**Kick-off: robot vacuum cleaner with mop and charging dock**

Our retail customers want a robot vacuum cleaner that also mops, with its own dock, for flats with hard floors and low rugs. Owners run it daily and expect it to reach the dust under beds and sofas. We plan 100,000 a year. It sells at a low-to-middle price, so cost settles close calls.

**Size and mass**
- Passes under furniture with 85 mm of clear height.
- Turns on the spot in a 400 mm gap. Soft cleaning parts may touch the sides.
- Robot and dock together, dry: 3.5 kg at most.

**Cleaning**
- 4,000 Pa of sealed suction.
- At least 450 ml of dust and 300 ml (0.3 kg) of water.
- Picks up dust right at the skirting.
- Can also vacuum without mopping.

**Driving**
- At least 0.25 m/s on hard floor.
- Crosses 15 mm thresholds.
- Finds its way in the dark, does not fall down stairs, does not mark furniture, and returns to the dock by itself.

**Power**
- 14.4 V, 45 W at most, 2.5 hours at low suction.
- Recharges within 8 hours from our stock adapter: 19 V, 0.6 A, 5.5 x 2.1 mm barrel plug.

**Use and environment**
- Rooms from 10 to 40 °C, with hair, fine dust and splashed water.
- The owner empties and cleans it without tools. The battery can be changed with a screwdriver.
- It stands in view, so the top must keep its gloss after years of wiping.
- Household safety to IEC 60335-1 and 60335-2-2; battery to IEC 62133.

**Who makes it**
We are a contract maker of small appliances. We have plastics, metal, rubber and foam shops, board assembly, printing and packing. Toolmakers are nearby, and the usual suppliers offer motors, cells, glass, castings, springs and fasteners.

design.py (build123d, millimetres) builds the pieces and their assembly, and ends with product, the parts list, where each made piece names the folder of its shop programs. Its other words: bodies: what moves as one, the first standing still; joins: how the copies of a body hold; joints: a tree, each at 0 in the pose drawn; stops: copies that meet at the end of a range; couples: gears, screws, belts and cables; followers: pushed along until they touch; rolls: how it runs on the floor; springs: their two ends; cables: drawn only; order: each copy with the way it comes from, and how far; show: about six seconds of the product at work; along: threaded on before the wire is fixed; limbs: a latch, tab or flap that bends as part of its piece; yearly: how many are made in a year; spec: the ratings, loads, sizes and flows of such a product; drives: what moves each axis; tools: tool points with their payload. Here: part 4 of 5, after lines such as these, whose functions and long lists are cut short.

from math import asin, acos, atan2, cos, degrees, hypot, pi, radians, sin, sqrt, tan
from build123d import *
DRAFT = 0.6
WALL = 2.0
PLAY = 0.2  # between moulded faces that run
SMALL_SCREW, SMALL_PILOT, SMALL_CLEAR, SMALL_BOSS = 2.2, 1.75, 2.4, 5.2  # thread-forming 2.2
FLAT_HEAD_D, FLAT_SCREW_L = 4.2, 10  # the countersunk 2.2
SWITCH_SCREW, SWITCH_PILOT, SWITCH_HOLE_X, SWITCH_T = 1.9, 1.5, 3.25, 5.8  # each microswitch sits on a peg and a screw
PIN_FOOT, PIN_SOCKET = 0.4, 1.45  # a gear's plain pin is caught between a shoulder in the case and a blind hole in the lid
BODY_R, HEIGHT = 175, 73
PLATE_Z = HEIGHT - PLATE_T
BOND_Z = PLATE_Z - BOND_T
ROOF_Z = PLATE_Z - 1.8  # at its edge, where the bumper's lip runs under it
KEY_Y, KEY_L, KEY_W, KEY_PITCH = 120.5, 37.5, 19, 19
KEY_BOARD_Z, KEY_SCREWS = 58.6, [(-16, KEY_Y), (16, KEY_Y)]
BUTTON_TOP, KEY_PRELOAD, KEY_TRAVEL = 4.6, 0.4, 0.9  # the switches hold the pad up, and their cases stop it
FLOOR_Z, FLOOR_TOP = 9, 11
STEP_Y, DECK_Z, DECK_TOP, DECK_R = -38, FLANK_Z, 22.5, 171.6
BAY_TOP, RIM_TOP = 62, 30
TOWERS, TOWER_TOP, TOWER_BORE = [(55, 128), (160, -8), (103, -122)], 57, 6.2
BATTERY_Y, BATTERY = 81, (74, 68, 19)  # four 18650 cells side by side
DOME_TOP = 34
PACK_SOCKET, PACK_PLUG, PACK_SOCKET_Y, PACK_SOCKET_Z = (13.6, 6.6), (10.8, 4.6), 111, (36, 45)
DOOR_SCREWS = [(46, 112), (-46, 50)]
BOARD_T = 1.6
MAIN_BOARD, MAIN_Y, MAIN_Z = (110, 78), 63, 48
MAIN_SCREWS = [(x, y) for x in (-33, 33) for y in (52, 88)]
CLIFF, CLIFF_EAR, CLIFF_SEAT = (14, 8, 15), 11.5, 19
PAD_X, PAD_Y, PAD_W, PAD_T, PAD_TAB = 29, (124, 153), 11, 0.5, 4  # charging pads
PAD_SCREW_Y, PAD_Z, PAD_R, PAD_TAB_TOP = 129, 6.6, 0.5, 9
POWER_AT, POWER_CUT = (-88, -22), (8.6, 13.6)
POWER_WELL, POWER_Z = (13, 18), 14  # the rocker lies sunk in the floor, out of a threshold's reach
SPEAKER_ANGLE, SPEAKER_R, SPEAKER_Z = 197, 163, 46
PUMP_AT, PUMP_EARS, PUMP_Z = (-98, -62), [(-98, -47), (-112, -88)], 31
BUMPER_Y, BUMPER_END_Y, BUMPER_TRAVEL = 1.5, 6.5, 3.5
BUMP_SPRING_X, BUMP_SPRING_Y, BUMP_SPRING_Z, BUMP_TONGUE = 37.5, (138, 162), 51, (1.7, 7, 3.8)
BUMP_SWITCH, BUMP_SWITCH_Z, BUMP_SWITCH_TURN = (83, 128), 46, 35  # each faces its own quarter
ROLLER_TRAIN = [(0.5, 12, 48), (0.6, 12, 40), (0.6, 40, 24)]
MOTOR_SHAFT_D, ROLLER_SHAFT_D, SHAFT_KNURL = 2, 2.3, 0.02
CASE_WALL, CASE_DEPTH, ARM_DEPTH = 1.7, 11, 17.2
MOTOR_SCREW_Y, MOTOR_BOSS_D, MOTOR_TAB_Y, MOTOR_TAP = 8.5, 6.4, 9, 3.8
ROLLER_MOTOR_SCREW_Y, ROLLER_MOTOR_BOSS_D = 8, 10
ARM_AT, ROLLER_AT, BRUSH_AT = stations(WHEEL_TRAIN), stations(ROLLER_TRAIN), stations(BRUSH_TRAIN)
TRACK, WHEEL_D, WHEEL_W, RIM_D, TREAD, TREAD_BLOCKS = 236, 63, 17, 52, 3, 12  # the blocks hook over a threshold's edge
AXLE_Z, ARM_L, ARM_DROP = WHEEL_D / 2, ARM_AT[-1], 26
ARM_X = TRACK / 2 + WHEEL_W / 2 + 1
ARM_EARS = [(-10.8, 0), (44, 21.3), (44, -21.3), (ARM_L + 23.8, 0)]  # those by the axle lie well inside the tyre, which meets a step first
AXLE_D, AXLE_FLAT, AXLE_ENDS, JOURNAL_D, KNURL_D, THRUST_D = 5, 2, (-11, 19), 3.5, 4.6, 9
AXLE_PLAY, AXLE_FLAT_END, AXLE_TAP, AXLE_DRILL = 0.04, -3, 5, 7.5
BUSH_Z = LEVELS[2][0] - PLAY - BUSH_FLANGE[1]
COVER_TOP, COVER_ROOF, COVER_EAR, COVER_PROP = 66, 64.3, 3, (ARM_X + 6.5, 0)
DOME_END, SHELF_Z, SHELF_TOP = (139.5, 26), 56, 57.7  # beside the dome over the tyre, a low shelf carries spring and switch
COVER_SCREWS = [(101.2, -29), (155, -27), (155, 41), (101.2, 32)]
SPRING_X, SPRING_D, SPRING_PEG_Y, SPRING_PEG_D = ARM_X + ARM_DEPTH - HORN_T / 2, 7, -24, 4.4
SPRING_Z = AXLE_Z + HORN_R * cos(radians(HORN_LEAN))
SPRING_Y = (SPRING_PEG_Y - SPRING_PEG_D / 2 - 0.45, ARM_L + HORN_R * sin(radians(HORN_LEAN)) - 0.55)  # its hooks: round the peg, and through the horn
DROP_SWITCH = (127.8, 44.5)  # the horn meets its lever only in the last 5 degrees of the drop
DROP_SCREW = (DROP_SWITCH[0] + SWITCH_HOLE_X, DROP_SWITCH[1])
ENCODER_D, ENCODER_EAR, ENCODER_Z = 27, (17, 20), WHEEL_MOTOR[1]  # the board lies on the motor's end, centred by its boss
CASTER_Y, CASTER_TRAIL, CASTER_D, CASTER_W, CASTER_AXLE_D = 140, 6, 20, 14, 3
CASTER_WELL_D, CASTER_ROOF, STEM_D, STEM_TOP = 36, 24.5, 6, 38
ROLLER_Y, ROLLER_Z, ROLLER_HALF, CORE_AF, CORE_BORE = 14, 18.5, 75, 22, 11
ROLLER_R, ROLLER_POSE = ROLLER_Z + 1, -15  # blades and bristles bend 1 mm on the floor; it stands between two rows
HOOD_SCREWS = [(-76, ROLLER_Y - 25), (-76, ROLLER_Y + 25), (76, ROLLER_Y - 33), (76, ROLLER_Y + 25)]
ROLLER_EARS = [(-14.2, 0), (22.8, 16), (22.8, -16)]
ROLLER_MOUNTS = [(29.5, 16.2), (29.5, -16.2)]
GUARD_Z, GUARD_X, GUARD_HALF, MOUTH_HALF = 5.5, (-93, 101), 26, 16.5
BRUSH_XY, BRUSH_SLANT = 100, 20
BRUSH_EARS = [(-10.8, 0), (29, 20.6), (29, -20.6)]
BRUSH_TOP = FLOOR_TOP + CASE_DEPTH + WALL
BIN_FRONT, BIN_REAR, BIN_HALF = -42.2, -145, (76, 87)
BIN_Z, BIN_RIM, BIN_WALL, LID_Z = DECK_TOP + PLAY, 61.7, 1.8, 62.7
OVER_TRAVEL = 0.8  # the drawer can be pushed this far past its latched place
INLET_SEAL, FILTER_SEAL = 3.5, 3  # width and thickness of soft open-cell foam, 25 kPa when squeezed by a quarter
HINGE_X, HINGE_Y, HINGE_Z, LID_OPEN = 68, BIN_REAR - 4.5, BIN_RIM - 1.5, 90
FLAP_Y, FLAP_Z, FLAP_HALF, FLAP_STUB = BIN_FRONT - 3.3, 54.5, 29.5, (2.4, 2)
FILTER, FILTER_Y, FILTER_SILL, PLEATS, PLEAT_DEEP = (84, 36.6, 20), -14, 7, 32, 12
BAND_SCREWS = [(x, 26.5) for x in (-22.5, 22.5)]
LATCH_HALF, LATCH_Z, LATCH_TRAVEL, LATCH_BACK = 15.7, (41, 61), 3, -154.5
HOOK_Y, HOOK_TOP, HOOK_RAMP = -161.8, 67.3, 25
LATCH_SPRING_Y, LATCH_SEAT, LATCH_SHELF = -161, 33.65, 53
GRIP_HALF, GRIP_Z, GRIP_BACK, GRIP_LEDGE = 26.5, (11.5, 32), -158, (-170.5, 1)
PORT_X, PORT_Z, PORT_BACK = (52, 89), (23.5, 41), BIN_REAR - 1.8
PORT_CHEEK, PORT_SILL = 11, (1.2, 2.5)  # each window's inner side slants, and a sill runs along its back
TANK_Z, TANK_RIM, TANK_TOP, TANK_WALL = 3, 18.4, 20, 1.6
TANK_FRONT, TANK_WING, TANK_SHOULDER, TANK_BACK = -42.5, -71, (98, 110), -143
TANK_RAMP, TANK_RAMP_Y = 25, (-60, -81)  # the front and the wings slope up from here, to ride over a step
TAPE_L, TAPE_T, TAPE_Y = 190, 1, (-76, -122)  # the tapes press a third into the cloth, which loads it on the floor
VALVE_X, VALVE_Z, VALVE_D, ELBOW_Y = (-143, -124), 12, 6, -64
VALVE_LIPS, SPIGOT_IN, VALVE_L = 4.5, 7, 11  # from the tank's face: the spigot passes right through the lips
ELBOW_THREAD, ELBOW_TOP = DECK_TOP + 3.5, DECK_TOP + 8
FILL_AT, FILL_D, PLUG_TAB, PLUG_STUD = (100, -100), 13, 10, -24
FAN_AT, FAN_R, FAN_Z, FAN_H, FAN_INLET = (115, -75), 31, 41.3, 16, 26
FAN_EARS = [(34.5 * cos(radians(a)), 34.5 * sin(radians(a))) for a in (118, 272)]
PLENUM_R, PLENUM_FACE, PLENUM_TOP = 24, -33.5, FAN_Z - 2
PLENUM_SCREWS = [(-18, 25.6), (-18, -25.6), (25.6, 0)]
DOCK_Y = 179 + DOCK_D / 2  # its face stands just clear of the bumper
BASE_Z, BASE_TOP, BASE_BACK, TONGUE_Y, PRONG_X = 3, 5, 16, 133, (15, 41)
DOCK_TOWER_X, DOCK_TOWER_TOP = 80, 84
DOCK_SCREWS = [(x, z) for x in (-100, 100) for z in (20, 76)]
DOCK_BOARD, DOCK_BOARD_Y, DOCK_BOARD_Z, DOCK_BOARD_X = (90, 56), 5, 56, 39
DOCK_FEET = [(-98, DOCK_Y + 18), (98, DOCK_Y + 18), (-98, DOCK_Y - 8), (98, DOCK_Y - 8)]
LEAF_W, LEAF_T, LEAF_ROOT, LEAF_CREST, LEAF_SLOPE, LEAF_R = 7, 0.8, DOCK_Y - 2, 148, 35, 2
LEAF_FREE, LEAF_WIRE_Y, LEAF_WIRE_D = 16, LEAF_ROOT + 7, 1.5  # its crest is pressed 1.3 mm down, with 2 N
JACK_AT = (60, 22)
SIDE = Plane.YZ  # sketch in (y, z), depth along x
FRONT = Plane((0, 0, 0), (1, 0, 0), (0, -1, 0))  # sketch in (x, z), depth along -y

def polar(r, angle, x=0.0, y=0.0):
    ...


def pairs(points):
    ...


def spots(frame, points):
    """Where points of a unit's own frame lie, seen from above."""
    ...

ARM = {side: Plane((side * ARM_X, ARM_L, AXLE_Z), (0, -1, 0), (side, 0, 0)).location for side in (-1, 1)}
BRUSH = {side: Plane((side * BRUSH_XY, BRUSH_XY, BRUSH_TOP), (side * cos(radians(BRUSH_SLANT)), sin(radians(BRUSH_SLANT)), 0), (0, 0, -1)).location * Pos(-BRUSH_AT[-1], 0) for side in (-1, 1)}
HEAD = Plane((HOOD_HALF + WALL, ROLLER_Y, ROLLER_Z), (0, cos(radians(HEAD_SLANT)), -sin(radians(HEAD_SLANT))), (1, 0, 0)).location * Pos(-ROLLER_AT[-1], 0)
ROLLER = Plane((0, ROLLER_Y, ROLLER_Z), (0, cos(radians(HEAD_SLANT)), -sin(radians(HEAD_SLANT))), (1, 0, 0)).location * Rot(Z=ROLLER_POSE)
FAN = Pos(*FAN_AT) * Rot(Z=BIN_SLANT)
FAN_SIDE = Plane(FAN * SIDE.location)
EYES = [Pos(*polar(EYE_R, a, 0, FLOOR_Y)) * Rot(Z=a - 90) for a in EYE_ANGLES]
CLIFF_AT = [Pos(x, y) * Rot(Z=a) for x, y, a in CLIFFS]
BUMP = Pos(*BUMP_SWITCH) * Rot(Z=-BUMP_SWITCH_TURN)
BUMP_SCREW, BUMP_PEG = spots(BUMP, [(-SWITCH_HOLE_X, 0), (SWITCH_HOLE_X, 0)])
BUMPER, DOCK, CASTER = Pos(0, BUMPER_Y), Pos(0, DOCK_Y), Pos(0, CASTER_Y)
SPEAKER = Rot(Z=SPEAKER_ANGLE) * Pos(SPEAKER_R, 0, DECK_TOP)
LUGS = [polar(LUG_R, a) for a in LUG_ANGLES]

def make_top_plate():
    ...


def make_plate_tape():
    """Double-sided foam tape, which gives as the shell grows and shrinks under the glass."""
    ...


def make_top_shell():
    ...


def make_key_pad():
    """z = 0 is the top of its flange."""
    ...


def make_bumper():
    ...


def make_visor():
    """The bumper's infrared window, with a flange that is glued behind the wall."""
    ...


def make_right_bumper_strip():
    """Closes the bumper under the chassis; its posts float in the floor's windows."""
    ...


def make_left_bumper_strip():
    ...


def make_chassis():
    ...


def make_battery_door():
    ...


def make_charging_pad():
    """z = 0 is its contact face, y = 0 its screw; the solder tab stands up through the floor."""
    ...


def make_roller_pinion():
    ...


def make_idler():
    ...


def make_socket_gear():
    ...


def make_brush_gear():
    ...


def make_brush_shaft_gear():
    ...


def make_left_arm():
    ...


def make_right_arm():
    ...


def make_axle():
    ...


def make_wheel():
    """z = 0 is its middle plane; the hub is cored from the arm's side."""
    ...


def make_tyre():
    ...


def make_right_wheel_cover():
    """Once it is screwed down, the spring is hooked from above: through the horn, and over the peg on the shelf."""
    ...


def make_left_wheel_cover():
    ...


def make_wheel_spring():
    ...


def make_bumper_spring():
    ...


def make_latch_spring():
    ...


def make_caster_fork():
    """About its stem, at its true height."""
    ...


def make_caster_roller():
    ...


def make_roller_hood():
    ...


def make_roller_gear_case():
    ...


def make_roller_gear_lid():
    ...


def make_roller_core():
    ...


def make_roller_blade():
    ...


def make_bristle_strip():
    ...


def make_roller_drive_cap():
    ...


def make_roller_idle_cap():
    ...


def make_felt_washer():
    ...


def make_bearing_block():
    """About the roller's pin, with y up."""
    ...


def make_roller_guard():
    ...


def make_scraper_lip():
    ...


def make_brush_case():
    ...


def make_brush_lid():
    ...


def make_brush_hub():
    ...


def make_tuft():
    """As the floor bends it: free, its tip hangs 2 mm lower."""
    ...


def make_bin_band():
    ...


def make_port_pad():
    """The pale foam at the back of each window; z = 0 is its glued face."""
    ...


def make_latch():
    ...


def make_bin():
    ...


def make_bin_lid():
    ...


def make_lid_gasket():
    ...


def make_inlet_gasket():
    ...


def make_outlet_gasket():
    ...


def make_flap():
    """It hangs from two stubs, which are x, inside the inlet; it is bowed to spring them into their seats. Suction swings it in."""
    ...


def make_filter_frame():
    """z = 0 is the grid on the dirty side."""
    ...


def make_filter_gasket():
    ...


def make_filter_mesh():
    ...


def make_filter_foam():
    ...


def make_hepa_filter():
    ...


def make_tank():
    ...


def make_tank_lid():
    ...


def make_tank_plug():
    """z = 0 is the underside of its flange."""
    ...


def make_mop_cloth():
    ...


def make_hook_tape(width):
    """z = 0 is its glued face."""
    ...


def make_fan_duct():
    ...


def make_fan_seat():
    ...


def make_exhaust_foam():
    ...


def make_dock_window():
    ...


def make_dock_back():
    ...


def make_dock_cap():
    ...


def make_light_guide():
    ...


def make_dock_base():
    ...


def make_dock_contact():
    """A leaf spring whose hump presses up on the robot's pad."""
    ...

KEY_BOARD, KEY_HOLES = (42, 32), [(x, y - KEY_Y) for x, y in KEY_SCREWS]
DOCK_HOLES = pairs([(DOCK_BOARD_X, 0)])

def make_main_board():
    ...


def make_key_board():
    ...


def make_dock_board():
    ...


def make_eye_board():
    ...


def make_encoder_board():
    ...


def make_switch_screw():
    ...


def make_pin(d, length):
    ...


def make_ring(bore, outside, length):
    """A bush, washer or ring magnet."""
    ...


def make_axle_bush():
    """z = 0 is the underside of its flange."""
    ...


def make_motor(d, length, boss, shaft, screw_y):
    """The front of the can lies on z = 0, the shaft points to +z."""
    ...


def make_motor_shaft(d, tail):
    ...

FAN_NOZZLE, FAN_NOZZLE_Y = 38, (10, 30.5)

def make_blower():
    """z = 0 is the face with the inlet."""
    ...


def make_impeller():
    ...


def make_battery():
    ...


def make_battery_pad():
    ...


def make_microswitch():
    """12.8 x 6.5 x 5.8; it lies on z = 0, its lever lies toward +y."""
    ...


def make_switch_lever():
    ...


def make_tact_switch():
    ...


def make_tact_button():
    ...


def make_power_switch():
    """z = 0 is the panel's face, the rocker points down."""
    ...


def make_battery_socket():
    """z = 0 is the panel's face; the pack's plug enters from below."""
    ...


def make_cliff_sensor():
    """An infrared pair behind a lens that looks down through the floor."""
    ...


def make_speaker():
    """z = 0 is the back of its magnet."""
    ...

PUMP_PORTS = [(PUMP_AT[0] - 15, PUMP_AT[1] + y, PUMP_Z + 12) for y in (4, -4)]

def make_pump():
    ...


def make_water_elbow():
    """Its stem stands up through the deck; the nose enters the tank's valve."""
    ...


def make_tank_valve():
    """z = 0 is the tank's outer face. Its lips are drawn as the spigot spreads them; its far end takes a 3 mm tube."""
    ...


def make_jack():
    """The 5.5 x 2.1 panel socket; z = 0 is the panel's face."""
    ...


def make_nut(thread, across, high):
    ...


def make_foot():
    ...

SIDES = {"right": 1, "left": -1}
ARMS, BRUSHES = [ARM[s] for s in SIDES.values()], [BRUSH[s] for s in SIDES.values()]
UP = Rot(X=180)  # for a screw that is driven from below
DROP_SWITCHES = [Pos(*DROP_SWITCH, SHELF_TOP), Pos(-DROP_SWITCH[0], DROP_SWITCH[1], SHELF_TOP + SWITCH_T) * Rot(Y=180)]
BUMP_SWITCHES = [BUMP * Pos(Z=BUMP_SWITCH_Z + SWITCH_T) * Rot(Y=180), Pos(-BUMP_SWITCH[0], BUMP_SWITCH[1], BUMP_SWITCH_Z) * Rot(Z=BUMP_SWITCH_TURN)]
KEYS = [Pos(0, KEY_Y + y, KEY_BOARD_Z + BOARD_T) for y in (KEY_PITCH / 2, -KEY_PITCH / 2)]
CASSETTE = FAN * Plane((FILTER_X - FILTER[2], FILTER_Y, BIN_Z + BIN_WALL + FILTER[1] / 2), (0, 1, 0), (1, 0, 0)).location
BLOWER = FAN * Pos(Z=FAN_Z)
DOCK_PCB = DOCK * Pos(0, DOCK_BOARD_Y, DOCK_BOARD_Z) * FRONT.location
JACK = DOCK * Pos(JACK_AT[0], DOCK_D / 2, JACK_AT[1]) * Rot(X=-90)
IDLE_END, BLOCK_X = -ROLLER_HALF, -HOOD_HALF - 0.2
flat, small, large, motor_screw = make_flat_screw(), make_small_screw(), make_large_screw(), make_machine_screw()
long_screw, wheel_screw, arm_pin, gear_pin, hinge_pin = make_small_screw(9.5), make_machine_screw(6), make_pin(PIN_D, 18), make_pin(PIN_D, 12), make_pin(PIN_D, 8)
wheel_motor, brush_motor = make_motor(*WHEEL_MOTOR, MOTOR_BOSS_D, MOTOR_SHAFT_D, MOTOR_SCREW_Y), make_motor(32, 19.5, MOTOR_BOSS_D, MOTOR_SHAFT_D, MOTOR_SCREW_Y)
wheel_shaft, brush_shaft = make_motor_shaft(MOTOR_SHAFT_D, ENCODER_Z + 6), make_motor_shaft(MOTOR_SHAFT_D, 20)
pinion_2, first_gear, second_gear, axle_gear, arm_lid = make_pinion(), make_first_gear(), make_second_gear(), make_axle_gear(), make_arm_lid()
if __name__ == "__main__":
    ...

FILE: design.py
    axle, wheel, tyre, bush, magnet, encoder = make_axle(), make_wheel(), make_tyre(), make_axle_bush(), make_ring(1.98, 14, 2.5), make_encoder_board()
    switch, switch_screw, lever, tact, button = make_microswitch(), make_switch_screw(), make_switch_lever(), make_tact_switch(), make_tact_button()
    brush_case, brush_lid, brush_gear, shaft_gear, hub, tuft = make_brush_case(), make_brush_lid(), make_brush_gear(), make_brush_shaft_gear(), make_brush_hub(), make_tuft()
    wheel_spring, bumper_spring, blade, bristles, felt = make_wheel_spring(), make_bumper_spring(), make_roller_blade(), make_bristle_strip(), make_felt_washer()
    eye, cliff, charging_pad, leaf, foot = make_eye_board(), make_cliff_sensor(), make_charging_pad(), make_dock_contact(), make_foot()
    elbow, elbow_nut, valve, port_pad, tape, battery_pad = make_water_elbow(), make_nut(5, 8, 2.5), make_tank_valve(), make_port_pad(), make_hook_tape(25), make_battery_pad()
    hubs = [Pos(s * BRUSH_XY, BRUSH_XY) * Rot(Z=90 + s * (90 + BRUSH_SLANT)) for s in SIDES.values()]
    assembly = Compound(children=[
        Location() * make_chassis(),  # Chassis-1
        Location() * make_top_shell(),  # Top shell-1
        Pos(Z=BOND_Z) * make_plate_tape(),  # Plate tape-1
        Pos(Z=PLATE_Z) * make_top_plate(),  # Top plate-1
        *[Pos(x, y, TOWER_TOP - WALL) * UP * large for x, y in pairs(TOWERS)],  # Shell screw
        Pos(0, KEY_Y, ROOF_Z) * make_key_pad(),  # Key pad-1
        Pos(0, KEY_Y, KEY_BOARD_Z) * make_key_board(),  # Key board-1
        *[at * tact for at in KEYS],  # Key switch
        *[at * button for at in KEYS],  # Key button
        *[Pos(x, y, KEY_BOARD_Z) * UP * small for x, y in KEY_SCREWS],  # Key screw
        BUMPER * make_bumper(),  # Bumper-1
        BUMPER * make_visor(),  # Bumper window-1
        BUMPER * make_right_bumper_strip(),  # Right bumper strip-1
        BUMPER * make_left_bumper_strip(),  # Left bumper strip-1
        *[BUMPER * Pos(x, y, FLOOR_Z - WALL - PLAY) * UP * flat for x, y in LUGS],  # Strip screw
        *[Pos(s * BUMP_SPRING_X, BUMP_SPRING_Y[0], BUMP_SPRING_Z) * Rot(X=-90) * bumper_spring for s in SIDES.values()],  # Bumper spring
        *[at * switch for at in BUMP_SWITCHES],  # Bumper switch
        *[at * lever for at in BUMP_SWITCHES],  # Bumper switch lever
        *[Pos(x, y, BUMP_SWITCH_Z + SWITCH_T) * switch_screw for x, y in pairs([BUMP_SCREW])],  # Bumper switch screw
        ARM[1] * make_right_arm(),  # Right arm-1
        ARM[-1] * make_left_arm(),  # Left arm-1
        *[at * arm_lid for at in ARMS],  # Arm lid
        *[at * Pos(x, y, ARM_DEPTH + WALL) * flat for at in ARMS for x, y in ARM_EARS],  # Arm screw
        *[at * wheel_motor for at in ARMS],  # Wheel motor
        *[at * wheel_shaft for at in ARMS],  # Wheel motor shaft
        *[at * pinion_2 for at in ARMS + BRUSHES],  # Pinion
        *[at * Pos(0, s * y, WALL) * motor_screw for at, y in [*((a, MOTOR_SCREW_Y) for a in ARMS + BRUSHES), (HEAD, ROLLER_MOTOR_SCREW_Y)] for s in (1, -1)],  # Motor screw
        *[at * Pos(Z=-ENCODER_Z) * UP * encoder for at in ARMS],  # Encoder board
        *[at * Pos(Z=-ENCODER_Z - 5.8) * magnet for at in ARMS],  # Encoder magnet
        *[at * Pos(x, 0, PIN_FOOT) * arm_pin for at in ARMS for x in ARM_AT[1:3]],  # Arm pin
        *[at * Pos(ARM_AT[1], 0) * first_gear for at in [*ARMS, HEAD]],  # First gear
        *[at * Pos(ARM_AT[2], 0) * second_gear for at in ARMS],  # Second gear
        *[at * Pos(ARM_L, 0) * axle_gear for at in ARMS],  # Axle gear
        *[at * Pos(ARM_L, 0) * axle for at in ARMS],  # Axle
        *[at * Pos(ARM_L, 0, BUSH_Z) * bush for at in ARMS],  # Axle bush
        *[at * Pos(ARM_L, 0, TRACK / 2 - ARM_X) * wheel for at in ARMS],  # Wheel
        *[at * Pos(ARM_L, 0, TRACK / 2 - ARM_X) * tyre for at in ARMS],  # Tyre
        *[at * Pos(ARM_L, 0, AXLE_ENDS[0] - 2.5) * UP * wheel_screw for at in ARMS],  # Wheel screw
        *[Pos(s * SPRING_X, SPRING_Y[1], SPRING_Z) * Rot(X=90) * wheel_spring for s in SIDES.values()],  # Wheel spring
        Location() * make_right_wheel_cover(),  # Right wheel cover-1
        Location() * make_left_wheel_cover(),  # Left wheel cover-1
        *[Pos(s * x, y, AXLE_Z + COVER_EAR) * large for s in SIDES.values() for x, y in COVER_SCREWS],  # Cover screw
        *[at * switch for at in DROP_SWITCHES],  # Drop switch
        *[at * lever for at in DROP_SWITCHES],  # Drop switch lever

        *[Pos(x, y, SHELF_TOP + SWITCH_T) * switch_screw for x, y in pairs([DROP_SCREW])],  # Drop switch screw
        CASTER * make_caster_fork(),  # Caster fork-1
        CASTER * Pos(0, -CASTER_TRAIL, CASTER_D / 2) * Rot(Y=90) * make_caster_roller(),  # Caster roller-1
        CASTER * Pos(-10, -CASTER_TRAIL, CASTER_D / 2) * Rot(Y=90) * make_pin(CASTER_AXLE_D, 20),  # Caster axle-1
        CASTER * Pos(Z=STEM_TOP) * make_ring(3.2, 7, 0.5),  # Caster washer-1
        CASTER * Pos(Z=STEM_TOP + 0.5) * large,  # Caster screw-1
        Location() * make_roller_hood(),  # Roller hood-1
        *[Pos(x, y, FLOOR_Z) * UP * flat for x, y in HOOD_SCREWS],  # Hood screw
        HEAD * make_roller_gear_case(),  # Roller gear case-1
        HEAD * make_roller_gear_lid(),  # Roller gear lid-1
        *[HEAD * Pos(x, y, CASE_DEPTH + WALL) * flat for x, y in ROLLER_EARS],  # Gear lid screw
        *[HEAD * Pos(x, y, -2.4) * UP * long_screw for x, y in ROLLER_MOUNTS],  # Gear case screw
        HEAD * make_motor(27.7, 37.8, ROLLER_MOTOR_BOSS_D, ROLLER_SHAFT_D, ROLLER_MOTOR_SCREW_Y),  # Roller motor-1
        HEAD * make_motor_shaft(ROLLER_SHAFT_D, 38),  # Roller motor shaft-1
        HEAD * make_roller_pinion(),  # Roller pinion-1
        *[at * Pos(x, 0, PIN_FOOT) * gear_pin for at, x in [(BRUSH[1], BRUSH_AT[1]), (BRUSH[-1], BRUSH_AT[1]), (HEAD, ROLLER_AT[1]), (HEAD, ROLLER_AT[2])]],  # Gear pin
        HEAD * Pos(ROLLER_AT[2], 0) * make_idler(),  # Idler-1
        HEAD * Pos(ROLLER_AT[3], 0) * Rot(Z=ROLLER_POSE) * make_socket_gear(),  # Socket gear-1
        ROLLER * make_roller_core(),  # Roller core-1
        *[ROLLER * Rot(Z=a) * blade for a in (0, 120, 240)],  # Roller blade
        *[ROLLER * Rot(Z=a) * bristles for a in (60, 180, 300)],  # Bristle strip
        ROLLER * Pos(Z=ROLLER_HALF) * make_roller_drive_cap(),  # Drive cap-1
        ROLLER * Pos(Z=IDLE_END) * UP * make_roller_idle_cap(),  # Idle cap-1
        ROLLER * Pos(Z=IDLE_END - 13.6) * make_pin(3, 16),  # Roller pin-1
        ROLLER * Pos(Z=IDLE_END - 4.5) * felt,  # Felt washer-1
        Plane((BLOCK_X, ROLLER_Y, ROLLER_Z), (0, -1, 0), (-1, 0, 0)).location * make_bearing_block(),  # Bearing block-1
        ROLLER * Pos(Z=BLOCK_X - 4) * make_ring(3.04, 6, 4),  # Roller bush-1
        Pos(0, ROLLER_Y) * make_roller_guard(),  # Roller guard-1
        Pos(0, ROLLER_Y - MOUTH_HALF - 0.5, GUARD_Z) * make_scraper_lip(),  # Scraper lip-1
        *[at * brush_case for at in BRUSHES],  # Brush case
        *[at * brush_lid for at in BRUSHES],  # Brush lid
        *[at * Pos(x, y, BRUSH_TOP - FLOOR_Z) * flat for at in BRUSHES for x, y in BRUSH_EARS],  # Brush case screw
        *[at * brush_motor for at in BRUSHES],  # Brush motor
        *[at * brush_shaft for at in BRUSHES],  # Brush motor shaft
        *[at * Pos(BRUSH_AT[1], 0) * brush_gear for at in BRUSHES],  # Brush gear
        *[at * Pos(BRUSH_AT[2], 0) * shaft_gear for at in BRUSHES],  # Brush shaft gear
        *[at * hub for at in hubs],  # Brush hub
        *[at * Rot(Z=a) * tuft for at in hubs for a in (0, 120, 240)],  # Tuft
        FAN * make_fan_duct(),  # Fan duct-1
        *[FAN * Pos(x, y, DECK_Z) * UP * flat for x, y in PLENUM_SCREWS],  # Duct screw
        FAN_SIDE.location * Pos(Z=PLENUM_FACE - 3) * make_outlet_gasket(),  # Outlet gasket-1
        FAN * Pos(Z=PLENUM_TOP) * make_fan_seat(),  # Fan seat-1
        BLOWER * make_blower(),  # Blower-1
        BLOWER * make_impeller(),  # Impeller-1
        *[BLOWER * Pos(x, y, WALL) * large for x, y in FAN_EARS],  # Fan screw
        BLOWER * Pos(FAN_NOZZLE, sum(FAN_NOZZLE_Y) / 2, FAN_H / 2) * SIDE.location * make_exhaust_foam(),  # Exhaust foam-1
        Location() * make_bin(),  # Bin-1
        Location() * make_bin_band(),  # Bin band-1
        *[Pos(x, GRIP_BACK, z) * FRONT.location * large for x, z in BAND_SCREWS],  # Band screw
        *[Pos(s * (sum(PORT_X) + PORT_CHEEK - 1) / 2, PORT_BACK, (sum(PORT_Z) + PORT_SILL[1]) / 2) * FRONT.location * port_pad for s in SIDES.values()],  # Window pad
        Location() * make_latch(),  # Latch-1
        Pos(0, LATCH_SPRING_Y, LATCH_SEAT) * make_latch_spring(),  # Latch spring-1
        Location() * make_bin_lid(),  # Bin lid-1
        Location() * make_lid_gasket(),  # Lid gasket-1
        *[Pos(s * (HINGE_X + 0.2) - 4, HINGE_Y, HINGE_Z) * Rot(Y=90) * hinge_pin for s in SIDES.values()],  # Hinge pin
        Pos(0, BIN_FRONT + INLET_SEAL - 0.2) * FRONT.location * make_inlet_gasket(),  # Inlet gasket-1
        Pos(0, FLAP_Y, FLAP_Z) * make_flap(),  # Inlet flap-1
        CASSETTE * make_filter_frame(),  # Filter frame-1
        CASSETTE * Pos(Z=FILTER[2]) * make_filter_gasket(),  # Filter gasket-1
        CASSETTE * Pos(Z=1.5) * make_filter_mesh(),  # Filter mesh-1
        CASSETTE * Pos(Z=1.8) * make_filter_foam(),  # Filter foam-1
        CASSETTE * Pos(Z=4.8) * make_hepa_filter(),  # HEPA filter-1
        Location() * make_tank(),  # Tank-1
        Location() * make_tank_lid(),  # Tank lid-1
        Pos(*FILL_AT, TANK_RIM - 0.2) * make_tank_plug(),  # Tank plug-1
        *[Pos(x, TANK_WING, VALVE_Z) * Rot(X=-90) * valve for x in VALVE_X],  # Tank valve
        *[Pos(0, y, TANK_Z) * tape for y in TAPE_Y],  # Hook tape
        Pos(0, TANK_RAMP_Y[0], TANK_Z) * Rot(X=TANK_RAMP) * Pos(0, 8) * make_hook_tape(10),  # Front tape-1
        Location() * make_mop_cloth(),  # Mop cloth-1
        *[Pos(x, ELBOW_Y) * elbow for x in VALVE_X],  # Water elbow
        *[Pos(x, ELBOW_Y, DECK_TOP) * elbow_nut for x in VALVE_X],  # Elbow nut
        Location() * make_pump(),  # Pump-1
        *[Pos(x, y, PUMP_Z + 1.6) * small for x, y in PUMP_EARS],  # Pump screw
        Pos(0, BATTERY_Y, FLOOR_TOP + 1) * Rot(Z=180) * make_battery(),  # Battery-1
        Pos(0, PACK_SOCKET_Y, PACK_SOCKET_Z[0]) * make_battery_socket(),  # Battery socket-1
        *[Pos(0, BATTERY_Y + y, DOME_TOP - WALL - 1.5) * battery_pad for y in (-18, 8)],  # Battery pad
        Location() * make_battery_door(),  # Battery door-1
        *[Pos(x, y, FLOOR_Z) * UP * flat for x, y in DOOR_SCREWS],  # Door screw
        Pos(0, MAIN_Y, MAIN_Z) * make_main_board(),  # Main board-1
        *[Pos(x, y, MAIN_Z + BOARD_T) * large for x, y in MAIN_SCREWS],  # Board screw
        *[at * Pos(Z=RIM_TOP + 1) * eye for at in EYES],  # Sensor board
        *[at * Pos(Z=RIM_TOP + 1 + BOARD_T) * small for at in EYES],  # Sensor screw
        *[at * cliff for at in CLIFF_AT],  # Cliff sensor
        *[at * Pos(CLIFF_EAR, 0, CLIFF_SEAT + 1.6) * small for at in CLIFF_AT],  # Cliff screw
        *[Pos(s * PAD_X, PAD_SCREW_Y, PAD_Z) * charging_pad for s in SIDES.values()],  # Charging pad
        *[Pos(s * PAD_X, PAD_SCREW_Y, PAD_Z) * UP * small for s in SIDES.values()],  # Pad screw
        Pos(*POWER_AT, POWER_Z) * make_power_switch(),  # Power switch-1
        SPEAKER * Rot(Y=90 - DRAFT) * Pos(DECK_TOP - SPEAKER_Z, 0) * make_speaker(),  # Loudspeaker-1
        Location() * make_dock_base(),  # Dock base-1
        DOCK * make_dock_back(),  # Dock back-1
        DOCK * make_dock_window(),  # Dock window-1
        DOCK * make_dock_cap(),  # Dock cap-1
        DOCK * make_light_guide(),  # Light guide-1
        DOCK_PCB * make_dock_board(),  # Dock board-1
        *[DOCK_PCB * Pos(x, y, BOARD_T) * small for x, y in DOCK_HOLES],  # Dock board screw
        *[DOCK * Pos(x, 4, z) * Rot(X=-90) * small for x, z in DOCK_SCREWS],  # Dock screw
        *[DOCK * Pos(s * DOCK_TOWER_X, 0, DOCK_TOWER_TOP - WALL) * UP * large for s in SIDES.values()],  # Dock cap screw
        *[Pos(s * PAD_X, 0) * leaf for s in SIDES.values()],  # Dock contact
        *[Pos(s * PAD_X, LEAF_ROOT, BASE_Z - LEAF_T) * UP * small for s in SIDES.values()],  # Contact screw
        JACK * make_jack(),  # Power socket-1
        JACK * Pos(Z=-WALL - 2) * make_nut(8, 10, 2),  # Socket nut-1
        *[Pos(x, y, BASE_Z) * foot for x, y in DOCK_FEET],  # Dock foot
    ])


# ---------------------------------------------------------------- cables and tubes
# Sockets of the main board: the middle of each mouth on the board's edge, and the way it faces.
EDGE_X, EDGE_Y, PLUG_Z = MAIN_BOARD[0] / 2, MAIN_BOARD[1] / 2, MAIN_Z + BOARD_T + 2.4
SIDE_PLUGS = {"wheel": -27, "drop": -15, "side cliff": -5.5, "brush": 4, "outer eye": 15, "bump": 25}
PLUGS = {
    **{name: (x, EDGE_Y, 90) for name, x in {"battery": 0, "charge": 11.5, "keys": 20.5, "middle eye": -13, "right cliff": 31, "left cliff": -31, "right eye": 42, "left eye": -42}.items()},
    **{name: (x, -EDGE_Y, 270) for name, x in {"fan": 27, "roller": 38, "speaker": -19.5, "pump": -28, "power": -38.5}.items()},
    **{f"{hand} {name}": (side * EDGE_X, y, 90 - 90 * side) for hand, side in SIDES.items() for name, y in SIDE_PLUGS.items()},
}
EYE_PLUG_Y, KEY_PLUG_Y, ENCODER_PLUG_X, DOCK_PLUG_X = -12.3, -9, 11.7, (30, 16)
BEND = 3.2  # radius of a cable's bends, in diameters


def point(frame, *at):
    return [round(v, 3) for v in (frame * Pos(*at)).position]


def lead(d, colour, *corners, starts_on="frame", ends_on=None):
    """A cable in straight runs between corners, each rounded off."""
    corners = [Vector(*c) for c in corners]
    runs = [(b - a).normalized() for a, b in zip(corners, corners[1:])]
    stops = [(corners[0], runs[0])]
    for corner, before, after in zip(corners[1:], runs, runs[1:]):
        back = BEND * d * tan(radians(before.get_angle(after)) / 2)
        stops += [(corner - before * back, before), (corner + after * back, after)]
    through = [[starts_on, [round(v, 2) for v in at], [round(v, 3) for v in along]] for at, along in [*stops, (corners[-1], runs[-1])]]
    through[-1][0] = ends_on or starts_on
    return {"d": d, "finish": f"{colour} rubber", "through": through}


def twin(d, colour, *corners, tails=((), ()), **bodies):
    """A coloured and a black core side by side; at the far end each may run on by a tail to its own terminal."""
    corners = [Vector(*c) for c in corners]
    runs = [(b - a).normalized() for a, b in zip(corners, corners[1:])]
    across = [Vector(0, 0, 1).cross(runs[0]).normalized()]
    for before, after in zip(runs, runs[1:]):
        across.append(across[-1].rotate(Axis((0, 0, 0), before.cross(after)), before.get_angle(after)))
    mitres = [across[0], *(side - before * (side.dot(after) / (1 + before.dot(after))) for side, before, after in zip(across, runs, runs[1:])), across[-1]]
    tails = sorted(tails, key=lambda tail: Vector(*tail[-1]).dot(across[-1]) if tail else 0)
    return [lead(d, hue, *(c + m * (side * d / 2) for c, m in zip(corners, mitres)), *tail, **bodies) for side, hue, tail in zip((-1, 1), (colour, "black"), tails)]


def plug(name, run):
    """The crimp inside a socket's plug, and the corner that far in front of its mouth."""
    x, y, facing = PLUGS[name]
    return (*polar(-3, facing, x, MAIN_Y + y), PLUG_Z), (*polar(run, facing, x, MAIN_Y + y), PLUG_Z)


def down_to(x, y, z, start=PLUG_Z):
    return (x, y, start), (x, y, z)


def eye_plug(k):
    return down_to(*point(EYES[k], 0, EYE_PLUG_Y, RIM_TOP + 1 + BOARD_T + 4.1))


def side_leads(hand, s):
    eye, cliff = (0, 1) if s > 0 else (4, 3), 0 if s > 0 else 1
    drop_z, bump_z, encoder_x = SHELF_TOP + SWITCH_T / 2, BUMP_SWITCH_Z + SWITCH_T / 2, s * (ARM_X - ENCODER_Z - BOARD_T - 6)
    cliff_x, cliff_y, cliff_top = point(CLIFF_AT[cliff], 0, 0, FLOOR_Z + CLIFF[2])
    drop = [[(s * (DROP_SWITCH[0] - x), 32 + y, drop_z), (s * (DROP_SWITCH[0] - x), DROP_SWITCH[1] - 5 + y / 4, drop_z)] for x, y in ((0, 0), (5.08, 1.1))]
    bump = [[(s * x, y, bump_z) for x, y in spots(BUMP, [(pin, -12), (pin, -5)])] for pin in (0, 5.08)]
    return [
        *twin(1.8, "red", *plug(f"{hand} wheel", 8), (s * 74, 36, 37), (s * 76, ARM_L - ENCODER_PLUG_X, AXLE_Z), (encoder_x, ARM_L - ENCODER_PLUG_X, AXLE_Z), ends_on=f"{hand} arm"),
        *twin(1.1, "grey", *plug(f"{hand} drop", 18), (s * 100, 32.55, drop_z), (s * 114, 32.55, drop_z), tails=drop),
        *twin(1.4, "white", *plug(f"{hand} side cliff", 20), (s * 104, 75, 50), *down_to(*point(CLIFF_AT[2 + cliff], 0, 0, FLOOR_Z + CLIFF[2]), 44)),
        *twin(1.3, "red", *plug(f"{hand} brush", 7), tails=[[point(BRUSH[s], 0, y, -28), point(BRUSH[s], 0, y, -22)] for y in (-MOTOR_TAB_Y, MOTOR_TAB_Y)]),
        *twin(1.4, "white", *plug(f"{hand} outer eye", 22), *eye_plug(eye[0])),
        *twin(1.1, "grey", *plug(f"{hand} bump", 10), (s * 71.5, 105, bump_z), tails=bump),
        *twin(1.4, "white", *plug(f"{hand} eye", 9), (s * 68, 123, PLUG_Z), *eye_plug(eye[1])),
        *twin(1.4, "white", *plug(f"{hand} cliff", 9), *down_to(cliff_x, 122, cliff_top + 5, 42), *down_to(cliff_x, cliff_y, cliff_top, cliff_top + 5)),
    ]


TAB_Y, TAB_Z, KEY_Z = PAD_Y[1] - PAD_T / 2, PAD_Z + PAD_TAB_TOP, KEY_BOARD_Z + BOARD_T + 2.1
DOCK_PLUG_Y, DOCK_PLUG_Z = DOCK_Y + DOCK_BOARD_Y - BOARD_T - 2.4, DOCK_BOARD_Z - DOCK_BOARD[1] / 2
# Rails
#   19 V 0.6 A: the mains adapter, by the dock's socket, fuse and contacts to the pads; lead "charge" to charger U8, which needs no controller:
#     50 mA into a flat pack, then 0.5 A, then 16.8 V until the current has fallen to 50 mA; it stops on the thermistor or after 9 hours
#   14.4 V 4 A: the battery (lead "battery", with its thermistor), by fuse F1 and the rocker (lead "power")
#   3.3 V 0.6 A: step-down U4, fed by battery or dock through a diode each, for controller U1, gyroscope U5, radio U6, amplifier U7 and all sensors
#   5 V 0.1 A: regulator U1 of the dock, for its beacon
# Drivers and inputs
#   wheel motors, 1.3 A at the limit: bridges U2 and U3; their encoders: U1; leads "wheel"
#   roller, 3 A peak: Q1, lead "roller"; side brushes, 0.5 A: Q2 and Q3, leads "brush"; a shunt under each tells U1 of a jam; at low suction U1 halves their voltage
#   pump, 0.1 A: Q4, lead "pump"
#   fan, 1.7 A: its own driver, with speed in and out on U1, lead "fan"; loudspeaker: U7, lead "speaker"
#   obstacle, cliff, wheel-drop, bumper and key inputs: U1; leads "eye", "cliff", "drop", "bump" and "keys"
#   the rocker cuts every drive; a key, a dropped wheel or a lost floor stops them through U1
CABLES = [
    *side_leads("right", 1), *side_leads("left", -1),
    *twin(1.4, "white", *plug("middle eye", 30), *eye_plug(2)),
    *twin(2, "red", *plug("battery", PACK_SOCKET_Y - MAIN_Y - EDGE_Y), (0, PACK_SOCKET_Y, PACK_SOCKET_Z[1])),
    *twin(1.3, "grey", *plug("keys", 22), (33, 125, KEY_Z), (34, KEY_Y + KEY_PLUG_Y, KEY_Z), (KEY_BOARD[0] / 2, KEY_Y + KEY_PLUG_Y, KEY_Z)),
    lead(1.3, "red", *plug("charge", 10), (PAD_X, 136, 42), *down_to(PAD_X, TAB_Y, TAB_Z, 40)),
    lead(1.3, "black", *plug("charge", 22), (-PAD_X, 132, 38), *down_to(-PAD_X, TAB_Y, TAB_Z, 38)),
    *twin(1.6, "red", *plug("roller", 8), (34, 2, 58), tails=[[point(HEAD, 0, y, -50), point(HEAD, 0, y, -40.3)] for y in (-MOTOR_TAB_Y, MOTOR_TAB_Y)]),
    *twin(1.6, "red", *plug("fan", 6), (50, 5, 58), (90, 14, 58), (101.3, 12, 58), (101.3, -46, 61.5), point(BLOWER * Rot(Z=110), 14, 0, FAN_H + 5)),
    *twin(1.8, "red", *plug("power", 10), (-70, -18, 46), tails=[down_to(POWER_AT[0], POWER_AT[1] + y, POWER_Z + 16, 44) for y in (-3, 3)]),
    *twin(1.2, "red", *plug("pump", 15), (-92, -12, 54), (-98, -60, 54), *down_to(PUMP_AT[0], -108, PUMP_Z + 8, 52), (PUMP_AT[0], PUMP_AT[1] - 35, PUMP_Z + 8)),
    *twin(1.1, "grey", *plug("speaker", 19), (-99, -8, 59), (-101, -46, 59), (-140, -52, 50), point(SPEAKER, 2.4, 9.5, SPEAKER_Z - DECK_TOP)),
    *(lead(3, "white", port, *down_to(x, ELBOW_Y, ELBOW_TOP, port[2])) for port, x in zip(PUMP_PORTS, VALVE_X)),  # silicone water tubes, 2 x 3
    lead(3, "white", (VALVE_X[0], TANK_WING - VALVE_L + 2, VALVE_Z), (VALVE_X[0], TANK_WING - 17, VALVE_Z), (VALVE_X[0] + 16, TANK_WING - 38, TANK_Z + TANK_WALL + 1.5), starts_on="drawer"),  # draws from the tank's floor
    *twin(1.3, "red", point(JACK, 0, 0, -13), (JACK_AT[0], DOCK_Y - 7, JACK_AT[1]), (42, DOCK_Y - 7, 17), *down_to(DOCK_PLUG_X[0], DOCK_PLUG_Y, DOCK_PLUG_Z + 3, 17), starts_on="dock"),  # the XH socket is 3 mm deeper than a PH
    lead(1.3, "red", (PAD_X, LEAF_WIRE_Y, BASE_Z), (PAD_X, LEAF_WIRE_Y, 11.5), *down_to(DOCK_PLUG_X[1] + 1, DOCK_PLUG_Y, DOCK_PLUG_Z, 14), starts_on="dock"),
    lead(1.3, "black", (-PAD_X, LEAF_WIRE_Y, BASE_Z), (-PAD_X, LEAF_WIRE_Y, 11.5), (4, LEAF_WIRE_Y, 11.5), *down_to(DOCK_PLUG_X[1] - 1, DOCK_PLUG_Y, DOCK_PLUG_Z, 14), starts_on="dock"),
]


# ---------------------------------------------------------------- product
def made(name, material, finish, **more):
    return {name: {"folder": name.lower().replace(" ", "_"), "material": material, "finish": finish, **more}}


def bought(name, what, material, finish, grams, **more):
    return {name: {"bought": what, "material": material, "finish": finish, "grams": grams, **more}}


def standard(what, *names):
    return {name: {"bought": what} for name in names}


def tapped(y):
    return [{"male": False, "d": 2.5, "pitch": 0.45, "from": [0, s * y, 0], "to": [0, s * y, -MOTOR_TAP]} for s in (1, -1)]


def some(name, first, last=None):
    return [f"{name}-{k}" for k in range(first, (last or first) + 1)]


def share(name, k, each):
    """The copies that belong to the k-th of several like units."""
    return some(name, each * (k - 1) + 1, each * k)


def nth(k, *names):
    return [f"{name}-{k}" for name in names]


def way(frame, *along):
    return [round(v, 4) for v in (frame * Pos(*along)).position - frame.position]


def hinge(name, on, at, axis, **more):
    return {"name": name, "type": "hinge", "on": on, "moves": name, "at": list(at), "axis": list(axis), **more}


def slide(name, on, at, axis, travel, **more):
    return {"name": name, "type": "slide", "on": on, "moves": name, "at": list(at), "axis": list(axis), "range": list(travel), **more}


def meshes(train, joints, pinions, wheels):
    """Each shaft of a train follows the next one, which is nearer the work."""
    return [{"follows": a, "drive": b, "ratio": -follower / driver, "between": [p, w]} for (_, driver, follower), a, b, p, w in zip(train, joints, joints[1:], pinions, wheels)]


def put(copies, direction=None, travel=30, **more):
    copies = [copies] if isinstance(copies, str) else list(copies)
    return {"put": copies, **({"from": list(direction), "travel": travel} if direction else {}), **more}


def group(name, *steps):
    return {"group": name, "steps": list(steps)}


X, Y, Z, BACK, BELOW, LEFT = (1, 0, 0), (0, 1, 0), (0, 0, 1), (0, -1, 0), (0, 0, -1), (-1, 0, 0)
WHITE, BLACK, SMOKE, GREY, NATURAL = "#e6e6e6 plastic", "#17181a plastic", "#202124 plastic", "dark grey plastic", "#efece0 plastic"
ACETAL, NYLON = "acetal (POM)", "PA6"
MOTORS = {"Wheel": ("brushed DC motor RK-370 with rear shaft, 12 V 5 W, 6000 rpm", 56, MOTOR_SCREW_Y), "Brush": ("flat brushed DC motor RF-500, 12 V 1.5 W, 3800 rpm", 45, MOTOR_SCREW_Y),
          "Roller": ("brushed DC motor RS-385 with short shaft, 12 V 9 W, 10400 rpm", 75, ROLLER_MOTOR_SCREW_Y)}
BLOWER_NAME = "brushless DC suction fan motor with centrifugal impeller and driver, 14.4 V 25 W, 22000 rpm, 4000 Pa"
LEVER_NAME, TACT_NAME = "subminiature microswitch with lever, 13 x 6, 1 A", "long-travel tactile key switch 6 x 6 x 5, gull-wing leads, 1.3 mm travel, 50 mA"
FLAT_THREAD = [{"male": True, "d": SMALL_SCREW, "pitch": -1.0, "from": [0, 0, -1], "to": [0, 0, -FLAT_SCREW_L]}]

PIECES = {
    **made("Chassis", "PC-ABS V0", BLACK), **made("Top shell", "ABS", WHITE), **made("Plate tape", "foam", "white foam"), **made("Key pad", "PC", WHITE), **made("Battery door", "ABS", BLACK),
    **made("Bumper", "ABS", WHITE), **made("Bumper window", "PC", SMOKE), **made("Right bumper strip", "ABS", BLACK), **made("Left bumper strip", "ABS", BLACK),
    **made("Right arm", "ABS", GREY), **made("Left arm", "ABS", GREY), **made("Arm lid", NYLON, GREY), **made("Right wheel cover", "ABS", BLACK), **made("Left wheel cover", "ABS", BLACK),
    **made("Pinion", "brass C360", "brass"), **made("Roller pinion", "brass C360", "brass"), **made("First gear", ACETAL, NATURAL), **made("Second gear", NYLON, NATURAL), **made("Axle gear", ACETAL, NATURAL),
    **made("Axle", "free-cutting steel 11SMnPb30", "nickel", threads=[{"male": False, "d": 2.5, "pitch": 0.45, "from": [0, 0, AXLE_ENDS[0]], "to": [0, 0, AXLE_ENDS[0] + AXLE_TAP]}]),
    **made("Wheel", "ABS", GREY), **made("Tyre", "TPE", "black rubber"), **made("Caster fork", ACETAL, BLACK), **made("Caster roller", NYLON, NATURAL),
    **made("Wheel spring", "spring steel", "zinc steel"), **made("Bumper spring", "stainless steel 304", "stainless steel"), **made("Latch spring", "stainless steel 304", "stainless steel"),
    **made("Roller hood", "ABS", GREY), **made("Roller gear case", NYLON, GREY), **made("Roller gear lid", NYLON, GREY), **made("Idler", NYLON, NATURAL), **made("Socket gear", ACETAL, NATURAL),
    **made("Roller core", "ABS", GREY), **made("Roller blade", "silicone", "#1f78d1 rubber"), **made("Drive cap", "ABS", GREY), **made("Idle cap", "ABS", GREY), **made("Felt washer", "felt", "grey felt"),
    **made("Bearing block", ACETAL, BLACK), **made("Roller guard", "ABS", GREY), **made("Scraper lip", "TPE", "black rubber"),
    **made("Brush case", NYLON, BLACK), **made("Brush lid", NYLON, BLACK), **made("Brush gear", NYLON, NATURAL), **made("Brush shaft gear", ACETAL, NATURAL), **made("Brush hub", "ABS", BLACK),
    **made("Fan duct", "ABS", BLACK), **made("Fan seat", "foam", "black foam"), **made("Outlet gasket", "foam", "black foam"), **made("Exhaust foam", "foam", "black foam"),
    **made("Bin", "PC", SMOKE), **made("Bin band", "PC", SMOKE), **made("Window pad", "foam", "#b4b6ba foam"), **made("Latch", ACETAL, "#1673d2 plastic"), **made("Bin lid", "PC", SMOKE),
    **made("Lid gasket", "foam", "black foam"), **made("Inlet gasket", "foam", "black foam"), **made("Inlet flap", "ABS", BLACK, flexible=True), **made("Filter frame", "ABS", GREY), **made("Filter foam", "foam", "black foam"), **made("Filter gasket", "foam", "black foam"),
    **made("Tank", "ABS", BLACK), **made("Tank lid", "ABS", BLACK), **made("Tank plug", "silicone", "#1673d2 rubber"), **made("Mop cloth", "fabric", "grey fabric"), **made("Battery pad", "foam", "black foam"),
    **made("Charging pad", "brass C260", "nickel"), **made("Main board", "FR4", "green"), **made("Key board", "FR4", "green"), **made("Sensor board", "FR4", "green"), **made("Encoder board", "FR4", "green"),
    **made("Dock base", "ABS", BLACK), **made("Dock back", "ABS", "#222326 plastic"), **made("Dock window", "PC", "#1b1c1f plastic"), **made("Dock cap", "ABS", "#27282c plastic"),
    **made("Light guide", "acrylic", "#2fd27a plastic"), **made("Dock board", "FR4", "green"), **made("Dock contact", "phosphor bronze", "nickel", flexible=True),
    **bought("Top plate", "toughened glass 3 mm, edged and printed white behind", "glass", "#dcdcdc paint", 613),
    **{k: v for name, (what, grams, y) in MOTORS.items() for k, v in {**bought(f"{name} motor", what, "steel", "zinc steel", grams, threads=tapped(y)), **bought(f"{name} motor shaft", what, "steel", "steel", 0.7)}.items()},
    **bought("Blower", BLOWER_NAME, "steel", BLACK, 140), **bought("Impeller", BLOWER_NAME, "PBT", NATURAL, 12),
    **bought("Drop switch", LEVER_NAME, "PBT", BLACK, 0.5), **bought("Drop switch lever", LEVER_NAME, "stainless steel", "stainless steel", 0.15),
    **bought("Bumper switch", LEVER_NAME, "PBT", BLACK, 0.5), **bought("Bumper switch lever", LEVER_NAME, "stainless steel", "stainless steel", 0.15),
    **bought("Key switch", TACT_NAME, "PA6", BLACK, 0.2), **bought("Key button", TACT_NAME, "PA6", GREY, 0.03),
    **bought("Power switch", "snap-in rocker switch KCD11, 10 x 15, 6 A", "PA6", BLACK, 2.5),
    **bought("Battery", "lithium-ion pack 4S 18650, 14.4 V 3.5 Ah, with protection board, thermistor and a fixed 3-way plug", "steel", "#2a62b8 plastic", 220),
    **bought("Battery socket", "snap-in panel connector, 3-way, keyed, 6 A", "PA6", NATURAL, 1.5),
    **bought("Pump", "miniature diaphragm water pump, 12 V 1 W", "steel", NATURAL, 36), **bought("Water elbow", "barbed bulkhead elbow M5 for 2 x 3 mm tube", "POM", NATURAL, 0.8, threads=[{"male": True, "d": 5, "pitch": 0.8, "from": [0, 0, DECK_Z], "to": [0, 0, ELBOW_THREAD]}]),
    **bought("Tank valve", "self-sealing valve grommet for a 6 mm hole, opened by a 3 mm spigot", "silicone", "white rubber", 0.2),
    **bought("Cliff sensor", "infrared reflective cliff sensor module with lens, 3.3 V", "PC", SMOKE, 2.5), **bought("Loudspeaker", "mylar loudspeaker 28 mm, 8 ohm 1 W", "steel", "blackened steel", 6),
    **bought("Encoder magnet", "plastic-bonded ferrite encoder magnet disc 14 x 2.5, 8 poles, push fit on a 2 mm shaft", "ferrite", "dark grey", 1.5),
    **bought("Axle bush", "flanged sintered bronze bush 5 x 8 x 10, flange 11 x 1.5", "sintered bronze", "bronze", 2.5), **bought("Roller bush", "sintered bronze bush 3 x 6 x 4", "sintered bronze", "bronze", 0.6),
    **bought("Bristle strip", "tufted nylon strip brush with a T foot, 150 long", "PA6", BLACK, 3), **bought("Tuft", "nylon bristle tuft, 72 long", "nylon bristle", BLACK, 0.45),
    **bought("Filter mesh", "nylon filter mesh, 100 mesh", "fabric", "white fabric", 0.2), **bought("HEPA filter", "pleated HEPA filter element H11, 81 x 33 x 12", "paper", "white paper", 8),
    **bought("Hook tape", "hook and loop tape 25 wide, a mated pair", "fabric", "black fabric", 2.8), **bought("Front tape", "hook and loop tape 10 wide, a mated pair", "fabric", "black fabric", 1.1),
    **bought("Socket nut", "panel nut M8 x 1", "brass", "nickel", 0.6, threads=[{"male": False, "d": 8, "pitch": 1, "from": [0, 0, 0], "to": [0, 0, 2]}]),
    **{k: v for use in ("Strip", "Arm", "Hood", "Gear lid", "Brush case", "Duct", "Door")
       for k, v in bought(f"{use} screw", "countersunk thread-forming screw for plastics 2.2 x 10, cross recess", "stainless steel", "stainless steel", 0.27, threads=FLAT_THREAD).items()},
    **standard("TAPPING 2.2x6.5", *(f"{use} screw" for use in ("Key", "Pump", "Sensor", "Cliff", "Pad", "Dock board", "Dock", "Contact"))),
    **standard("TAPPING 2.9x9.5", *(f"{use} screw" for use in ("Shell", "Cover", "Caster", "Board", "Dock cap", "Fan", "Band"))),
    **standard("TAPPING 2.2x9.5", "Gear case screw"), **standard("TAPPING 1.9x10", "Drop switch screw", "Bumper switch screw"), **standard("ISO4035 M5", "Elbow nut"),
    **standard("ISO7045 M2.5x5", "Motor screw"), **standard("ISO7045 M2.5x6", "Wheel screw"),
    **standard("ISO7089 M3", "Caster washer"), **standard("ISO2338 2x18", "Arm pin"), **standard("ISO2338 2x12", "Gear pin"),
    **{k: v for name, kind, d, length in (("Hinge pin", "8741, its pressed half", 2, 8), ("Roller pin", "8741, its pressed half", 3, 16), ("Caster axle", "8742, its pressed middle third", 3, 20))
       for k, v in bought(name, f"grooved pin {d} x {length} ISO {kind} knurled by three grooves", "steel", "steel", round(0.0062 * d * d * length, 2)).items()},
    **standard("JACK 5.5x2.1", "Power socket"), **standard("FOOT 10x3", "Dock foot"),
}

DOCK_COPIES = [*nth(1, "Dock base", "Dock back", "Dock window", "Dock cap", "Light guide", "Dock board", "Power socket", "Socket nut"), *some("Dock board screw", 1, 2), *some("Dock screw", 1, 4),
               *some("Dock cap screw", 1, 2), *some("Dock contact", 1, 2), *some("Contact screw", 1, 2), *some("Dock foot", 1, 4)]

BODIES = {
    "frame": ["Chassis-1"],
    "bumper": [*nth(1, "Bumper", "Bumper window", "Right bumper strip", "Left bumper strip"), *some("Strip screw", 1, len(LUGS))],
    "keys": ["Key pad-1"],
    "caster": nth(1, "Caster fork", "Caster washer", "Caster screw"), "caster roller": nth(1, "Caster roller", "Caster axle"),
    "roller": [*nth(1, "Roller core", "Drive cap", "Idle cap", "Roller pin", "Felt washer", "Socket gear"), *some("Roller blade", 1, 3), *some("Bristle strip", 1, 3)],
    "roller idler": ["Idler-1"], "roller gear": ["First gear-3"], "roller rotor": nth(1, "Roller motor shaft", "Roller pinion"),
    "fan": ["Impeller-1"],
    "dock": DOCK_COPIES,
    "drawer": [*nth(1, "Bin", "Bin band", "Inlet gasket", "Filter frame", "Filter gasket", "Filter mesh", "Filter foam", "HEPA filter", "Tank", "Tank lid", "Tank plug", "Mop cloth", "Front tape", "Latch spring"),
               *some("Window pad", 1, 2), *some("Band screw", 1, 2), *some("Tank valve", 1, 2), *some("Hook tape", 1, 2)],
    "latch": ["Latch-1"], "bin lid": [*nth(1, "Bin lid", "Lid gasket"), *some("Hinge pin", 1, 2)], "flap": ["Inlet flap-1"],
}
JOINS = [
    ["Top plate-1", "Plate tape-1", "glue"], ["Plate tape-1", "Top shell-1", "glue"], ["Bumper window-1", "Bumper-1", "glue"], ["Caster axle-1", "Caster roller-1", "press"],
    ["Roller pinion-1", "Roller motor shaft-1", "press"], ["Gear pin-3", "Roller gear case-1", "press"], ["Gear pin-4", "Roller gear case-1", "press"],
    ["Drive cap-1", "Roller core-1", "glue"], ["Idle cap-1", "Roller core-1", "glue"], ["Roller pin-1", "Idle cap-1", "press"], ["Felt washer-1", "Idle cap-1", "glue"], ["Roller bush-1", "Bearing block-1", "press"],
    ["Roller guard-1", "Chassis-1", "snap"], ["Scraper lip-1", "Roller guard-1", "glue"], ["Outlet gasket-1", "Fan duct-1", "glue"], ["Fan seat-1", "Fan duct-1", "glue"], ["Exhaust foam-1", "Blower-1", "glue"],
    ["Inlet gasket-1", "Bin-1", "glue"], ["Lid gasket-1", "Bin lid-1", "glue"], ["HEPA filter-1", "Filter frame-1", "press"], ["Filter gasket-1", "Filter frame-1", "glue"],
    ["Tank lid-1", "Tank-1", "weld"],  # ultrasonic, on the tank's energy directors
    ["Tank lid-1", "Bin-1", "snap"],  # for dry work the tank slides off the bin by hand
    ["Front tape-1", "Tank-1", "glue"], ["Front tape-1", "Mop cloth-1", "sew"],
    ["Tank plug-1", "Tank lid-1", "press"], ["Power switch-1", "Chassis-1", "snap"], ["Battery socket-1", "Chassis-1", "snap"], ["Loudspeaker-1", "Chassis-1", "glue"], ["Light guide-1", "Dock cap-1", "glue"],
    *([foot, "Dock base-1", "glue"] for foot in some("Dock foot", 1, 4)),
]
JOINTS = [
    slide("bumper", "frame", (0, BODY_R, 40), BACK, (0, BUMPER_TRAVEL)),
    slide("keys", "frame", (0, KEY_Y, HEIGHT), BELOW, (0, KEY_TRAVEL)),
    hinge("caster", "frame", (0, CASTER_Y, CASTER_ROOF), Z), hinge("caster roller", "caster", (0, CASTER_Y - CASTER_TRAIL, CASTER_D / 2), X),
    *(hinge(name, "frame", point(HEAD, x, 0, 5), LEFT) for name, x in zip(("roller rotor", "roller gear", "roller idler", "roller"), ROLLER_AT)),
    hinge("fan", "frame", point(BLOWER, 0, 0, FAN_H), BELOW),
    slide("drawer", "frame", (0, BIN_REAR, BIN_Z), BACK, (-OVER_TRAVEL, 150), comes_out=True, after={"latch": LATCH_TRAVEL}),
    slide("latch", "drawer", (0, HOOK_Y, LATCH_Z[0]), BELOW, (0, LATCH_TRAVEL)),
    hinge("bin lid", "drawer", (0, HINGE_Y, HINGE_Z), X, range=[0, LID_OPEN], holds_by="hand", after={"latch": LATCH_TRAVEL, "drawer": 150, "lid catch": 5}),
    slide("dock", "frame", (0, DOCK_Y, BASE_TOP), Y, (0, 400), loose=True),
    hinge("flap", "drawer", (0, FLAP_Y, FLAP_Z), LEFT, range=[0, 70], holds_by="load"),
]
STOPS = [
    {"joint": "bumper", "at": 0, "between": ["Right bumper strip-1", "Chassis-1"]}, {"joint": "bumper", "at": BUMPER_TRAVEL, "between": ["Right bumper strip-1", "Chassis-1"]},
    {"joint": "keys", "at": 0, "between": ["Key pad-1", "Top shell-1"]}, {"joint": "keys", "at": KEY_TRAVEL, "between": ["Key pad-1", "Key switch-1"]},
    {"joint": "drawer", "at": -OVER_TRAVEL, "between": ["Bin-1", "Chassis-1"]}, {"joint": "bin lid", "at": LID_OPEN, "between": ["Bin lid-1", "Bin band-1"]},
    {"joint": "latch", "at": 0, "between": ["Latch-1", "Bin band-1"]}, {"joint": "latch", "at": LATCH_TRAVEL, "between": ["Latch-1", "Bin band-1"]},
]
COUPLES = meshes(ROLLER_TRAIN, ["roller rotor", "roller gear", "roller idler", "roller"], ["Roller pinion-1", "First gear-3", "Idler-1"], ["First gear-3", "Idler-1", "Socket gear-1"])
SPRINGS = [{"copy": "Latch spring-1", "from": ["drawer", [0, LATCH_SPRING_Y, LATCH_SEAT]], "to": ["latch", [0, LATCH_SPRING_Y, LATCH_SHELF]]}]
# Ratings at the joint: the motor's torque at best efficiency and at its current limit, times the ratio, times 0.9 a stage.
# The roller's underside runs rearward, onto the scraper lip; the side brushes sweep inward.
DRIVES = [{"joint": "roller", "by": nth(1, "Roller motor", "Roller motor shaft"), "rated": 0.046, "peak": 0.16, "speed": 1300 * 6},
          {"joint": "fan", "by": ["Blower-1", "Impeller-1"], "rated": 0.008, "peak": 0.016, "speed": 22000 * 6}]
FOLLOWERS, MODULE_STEPS, BRUSH_STEPS = [], [], []
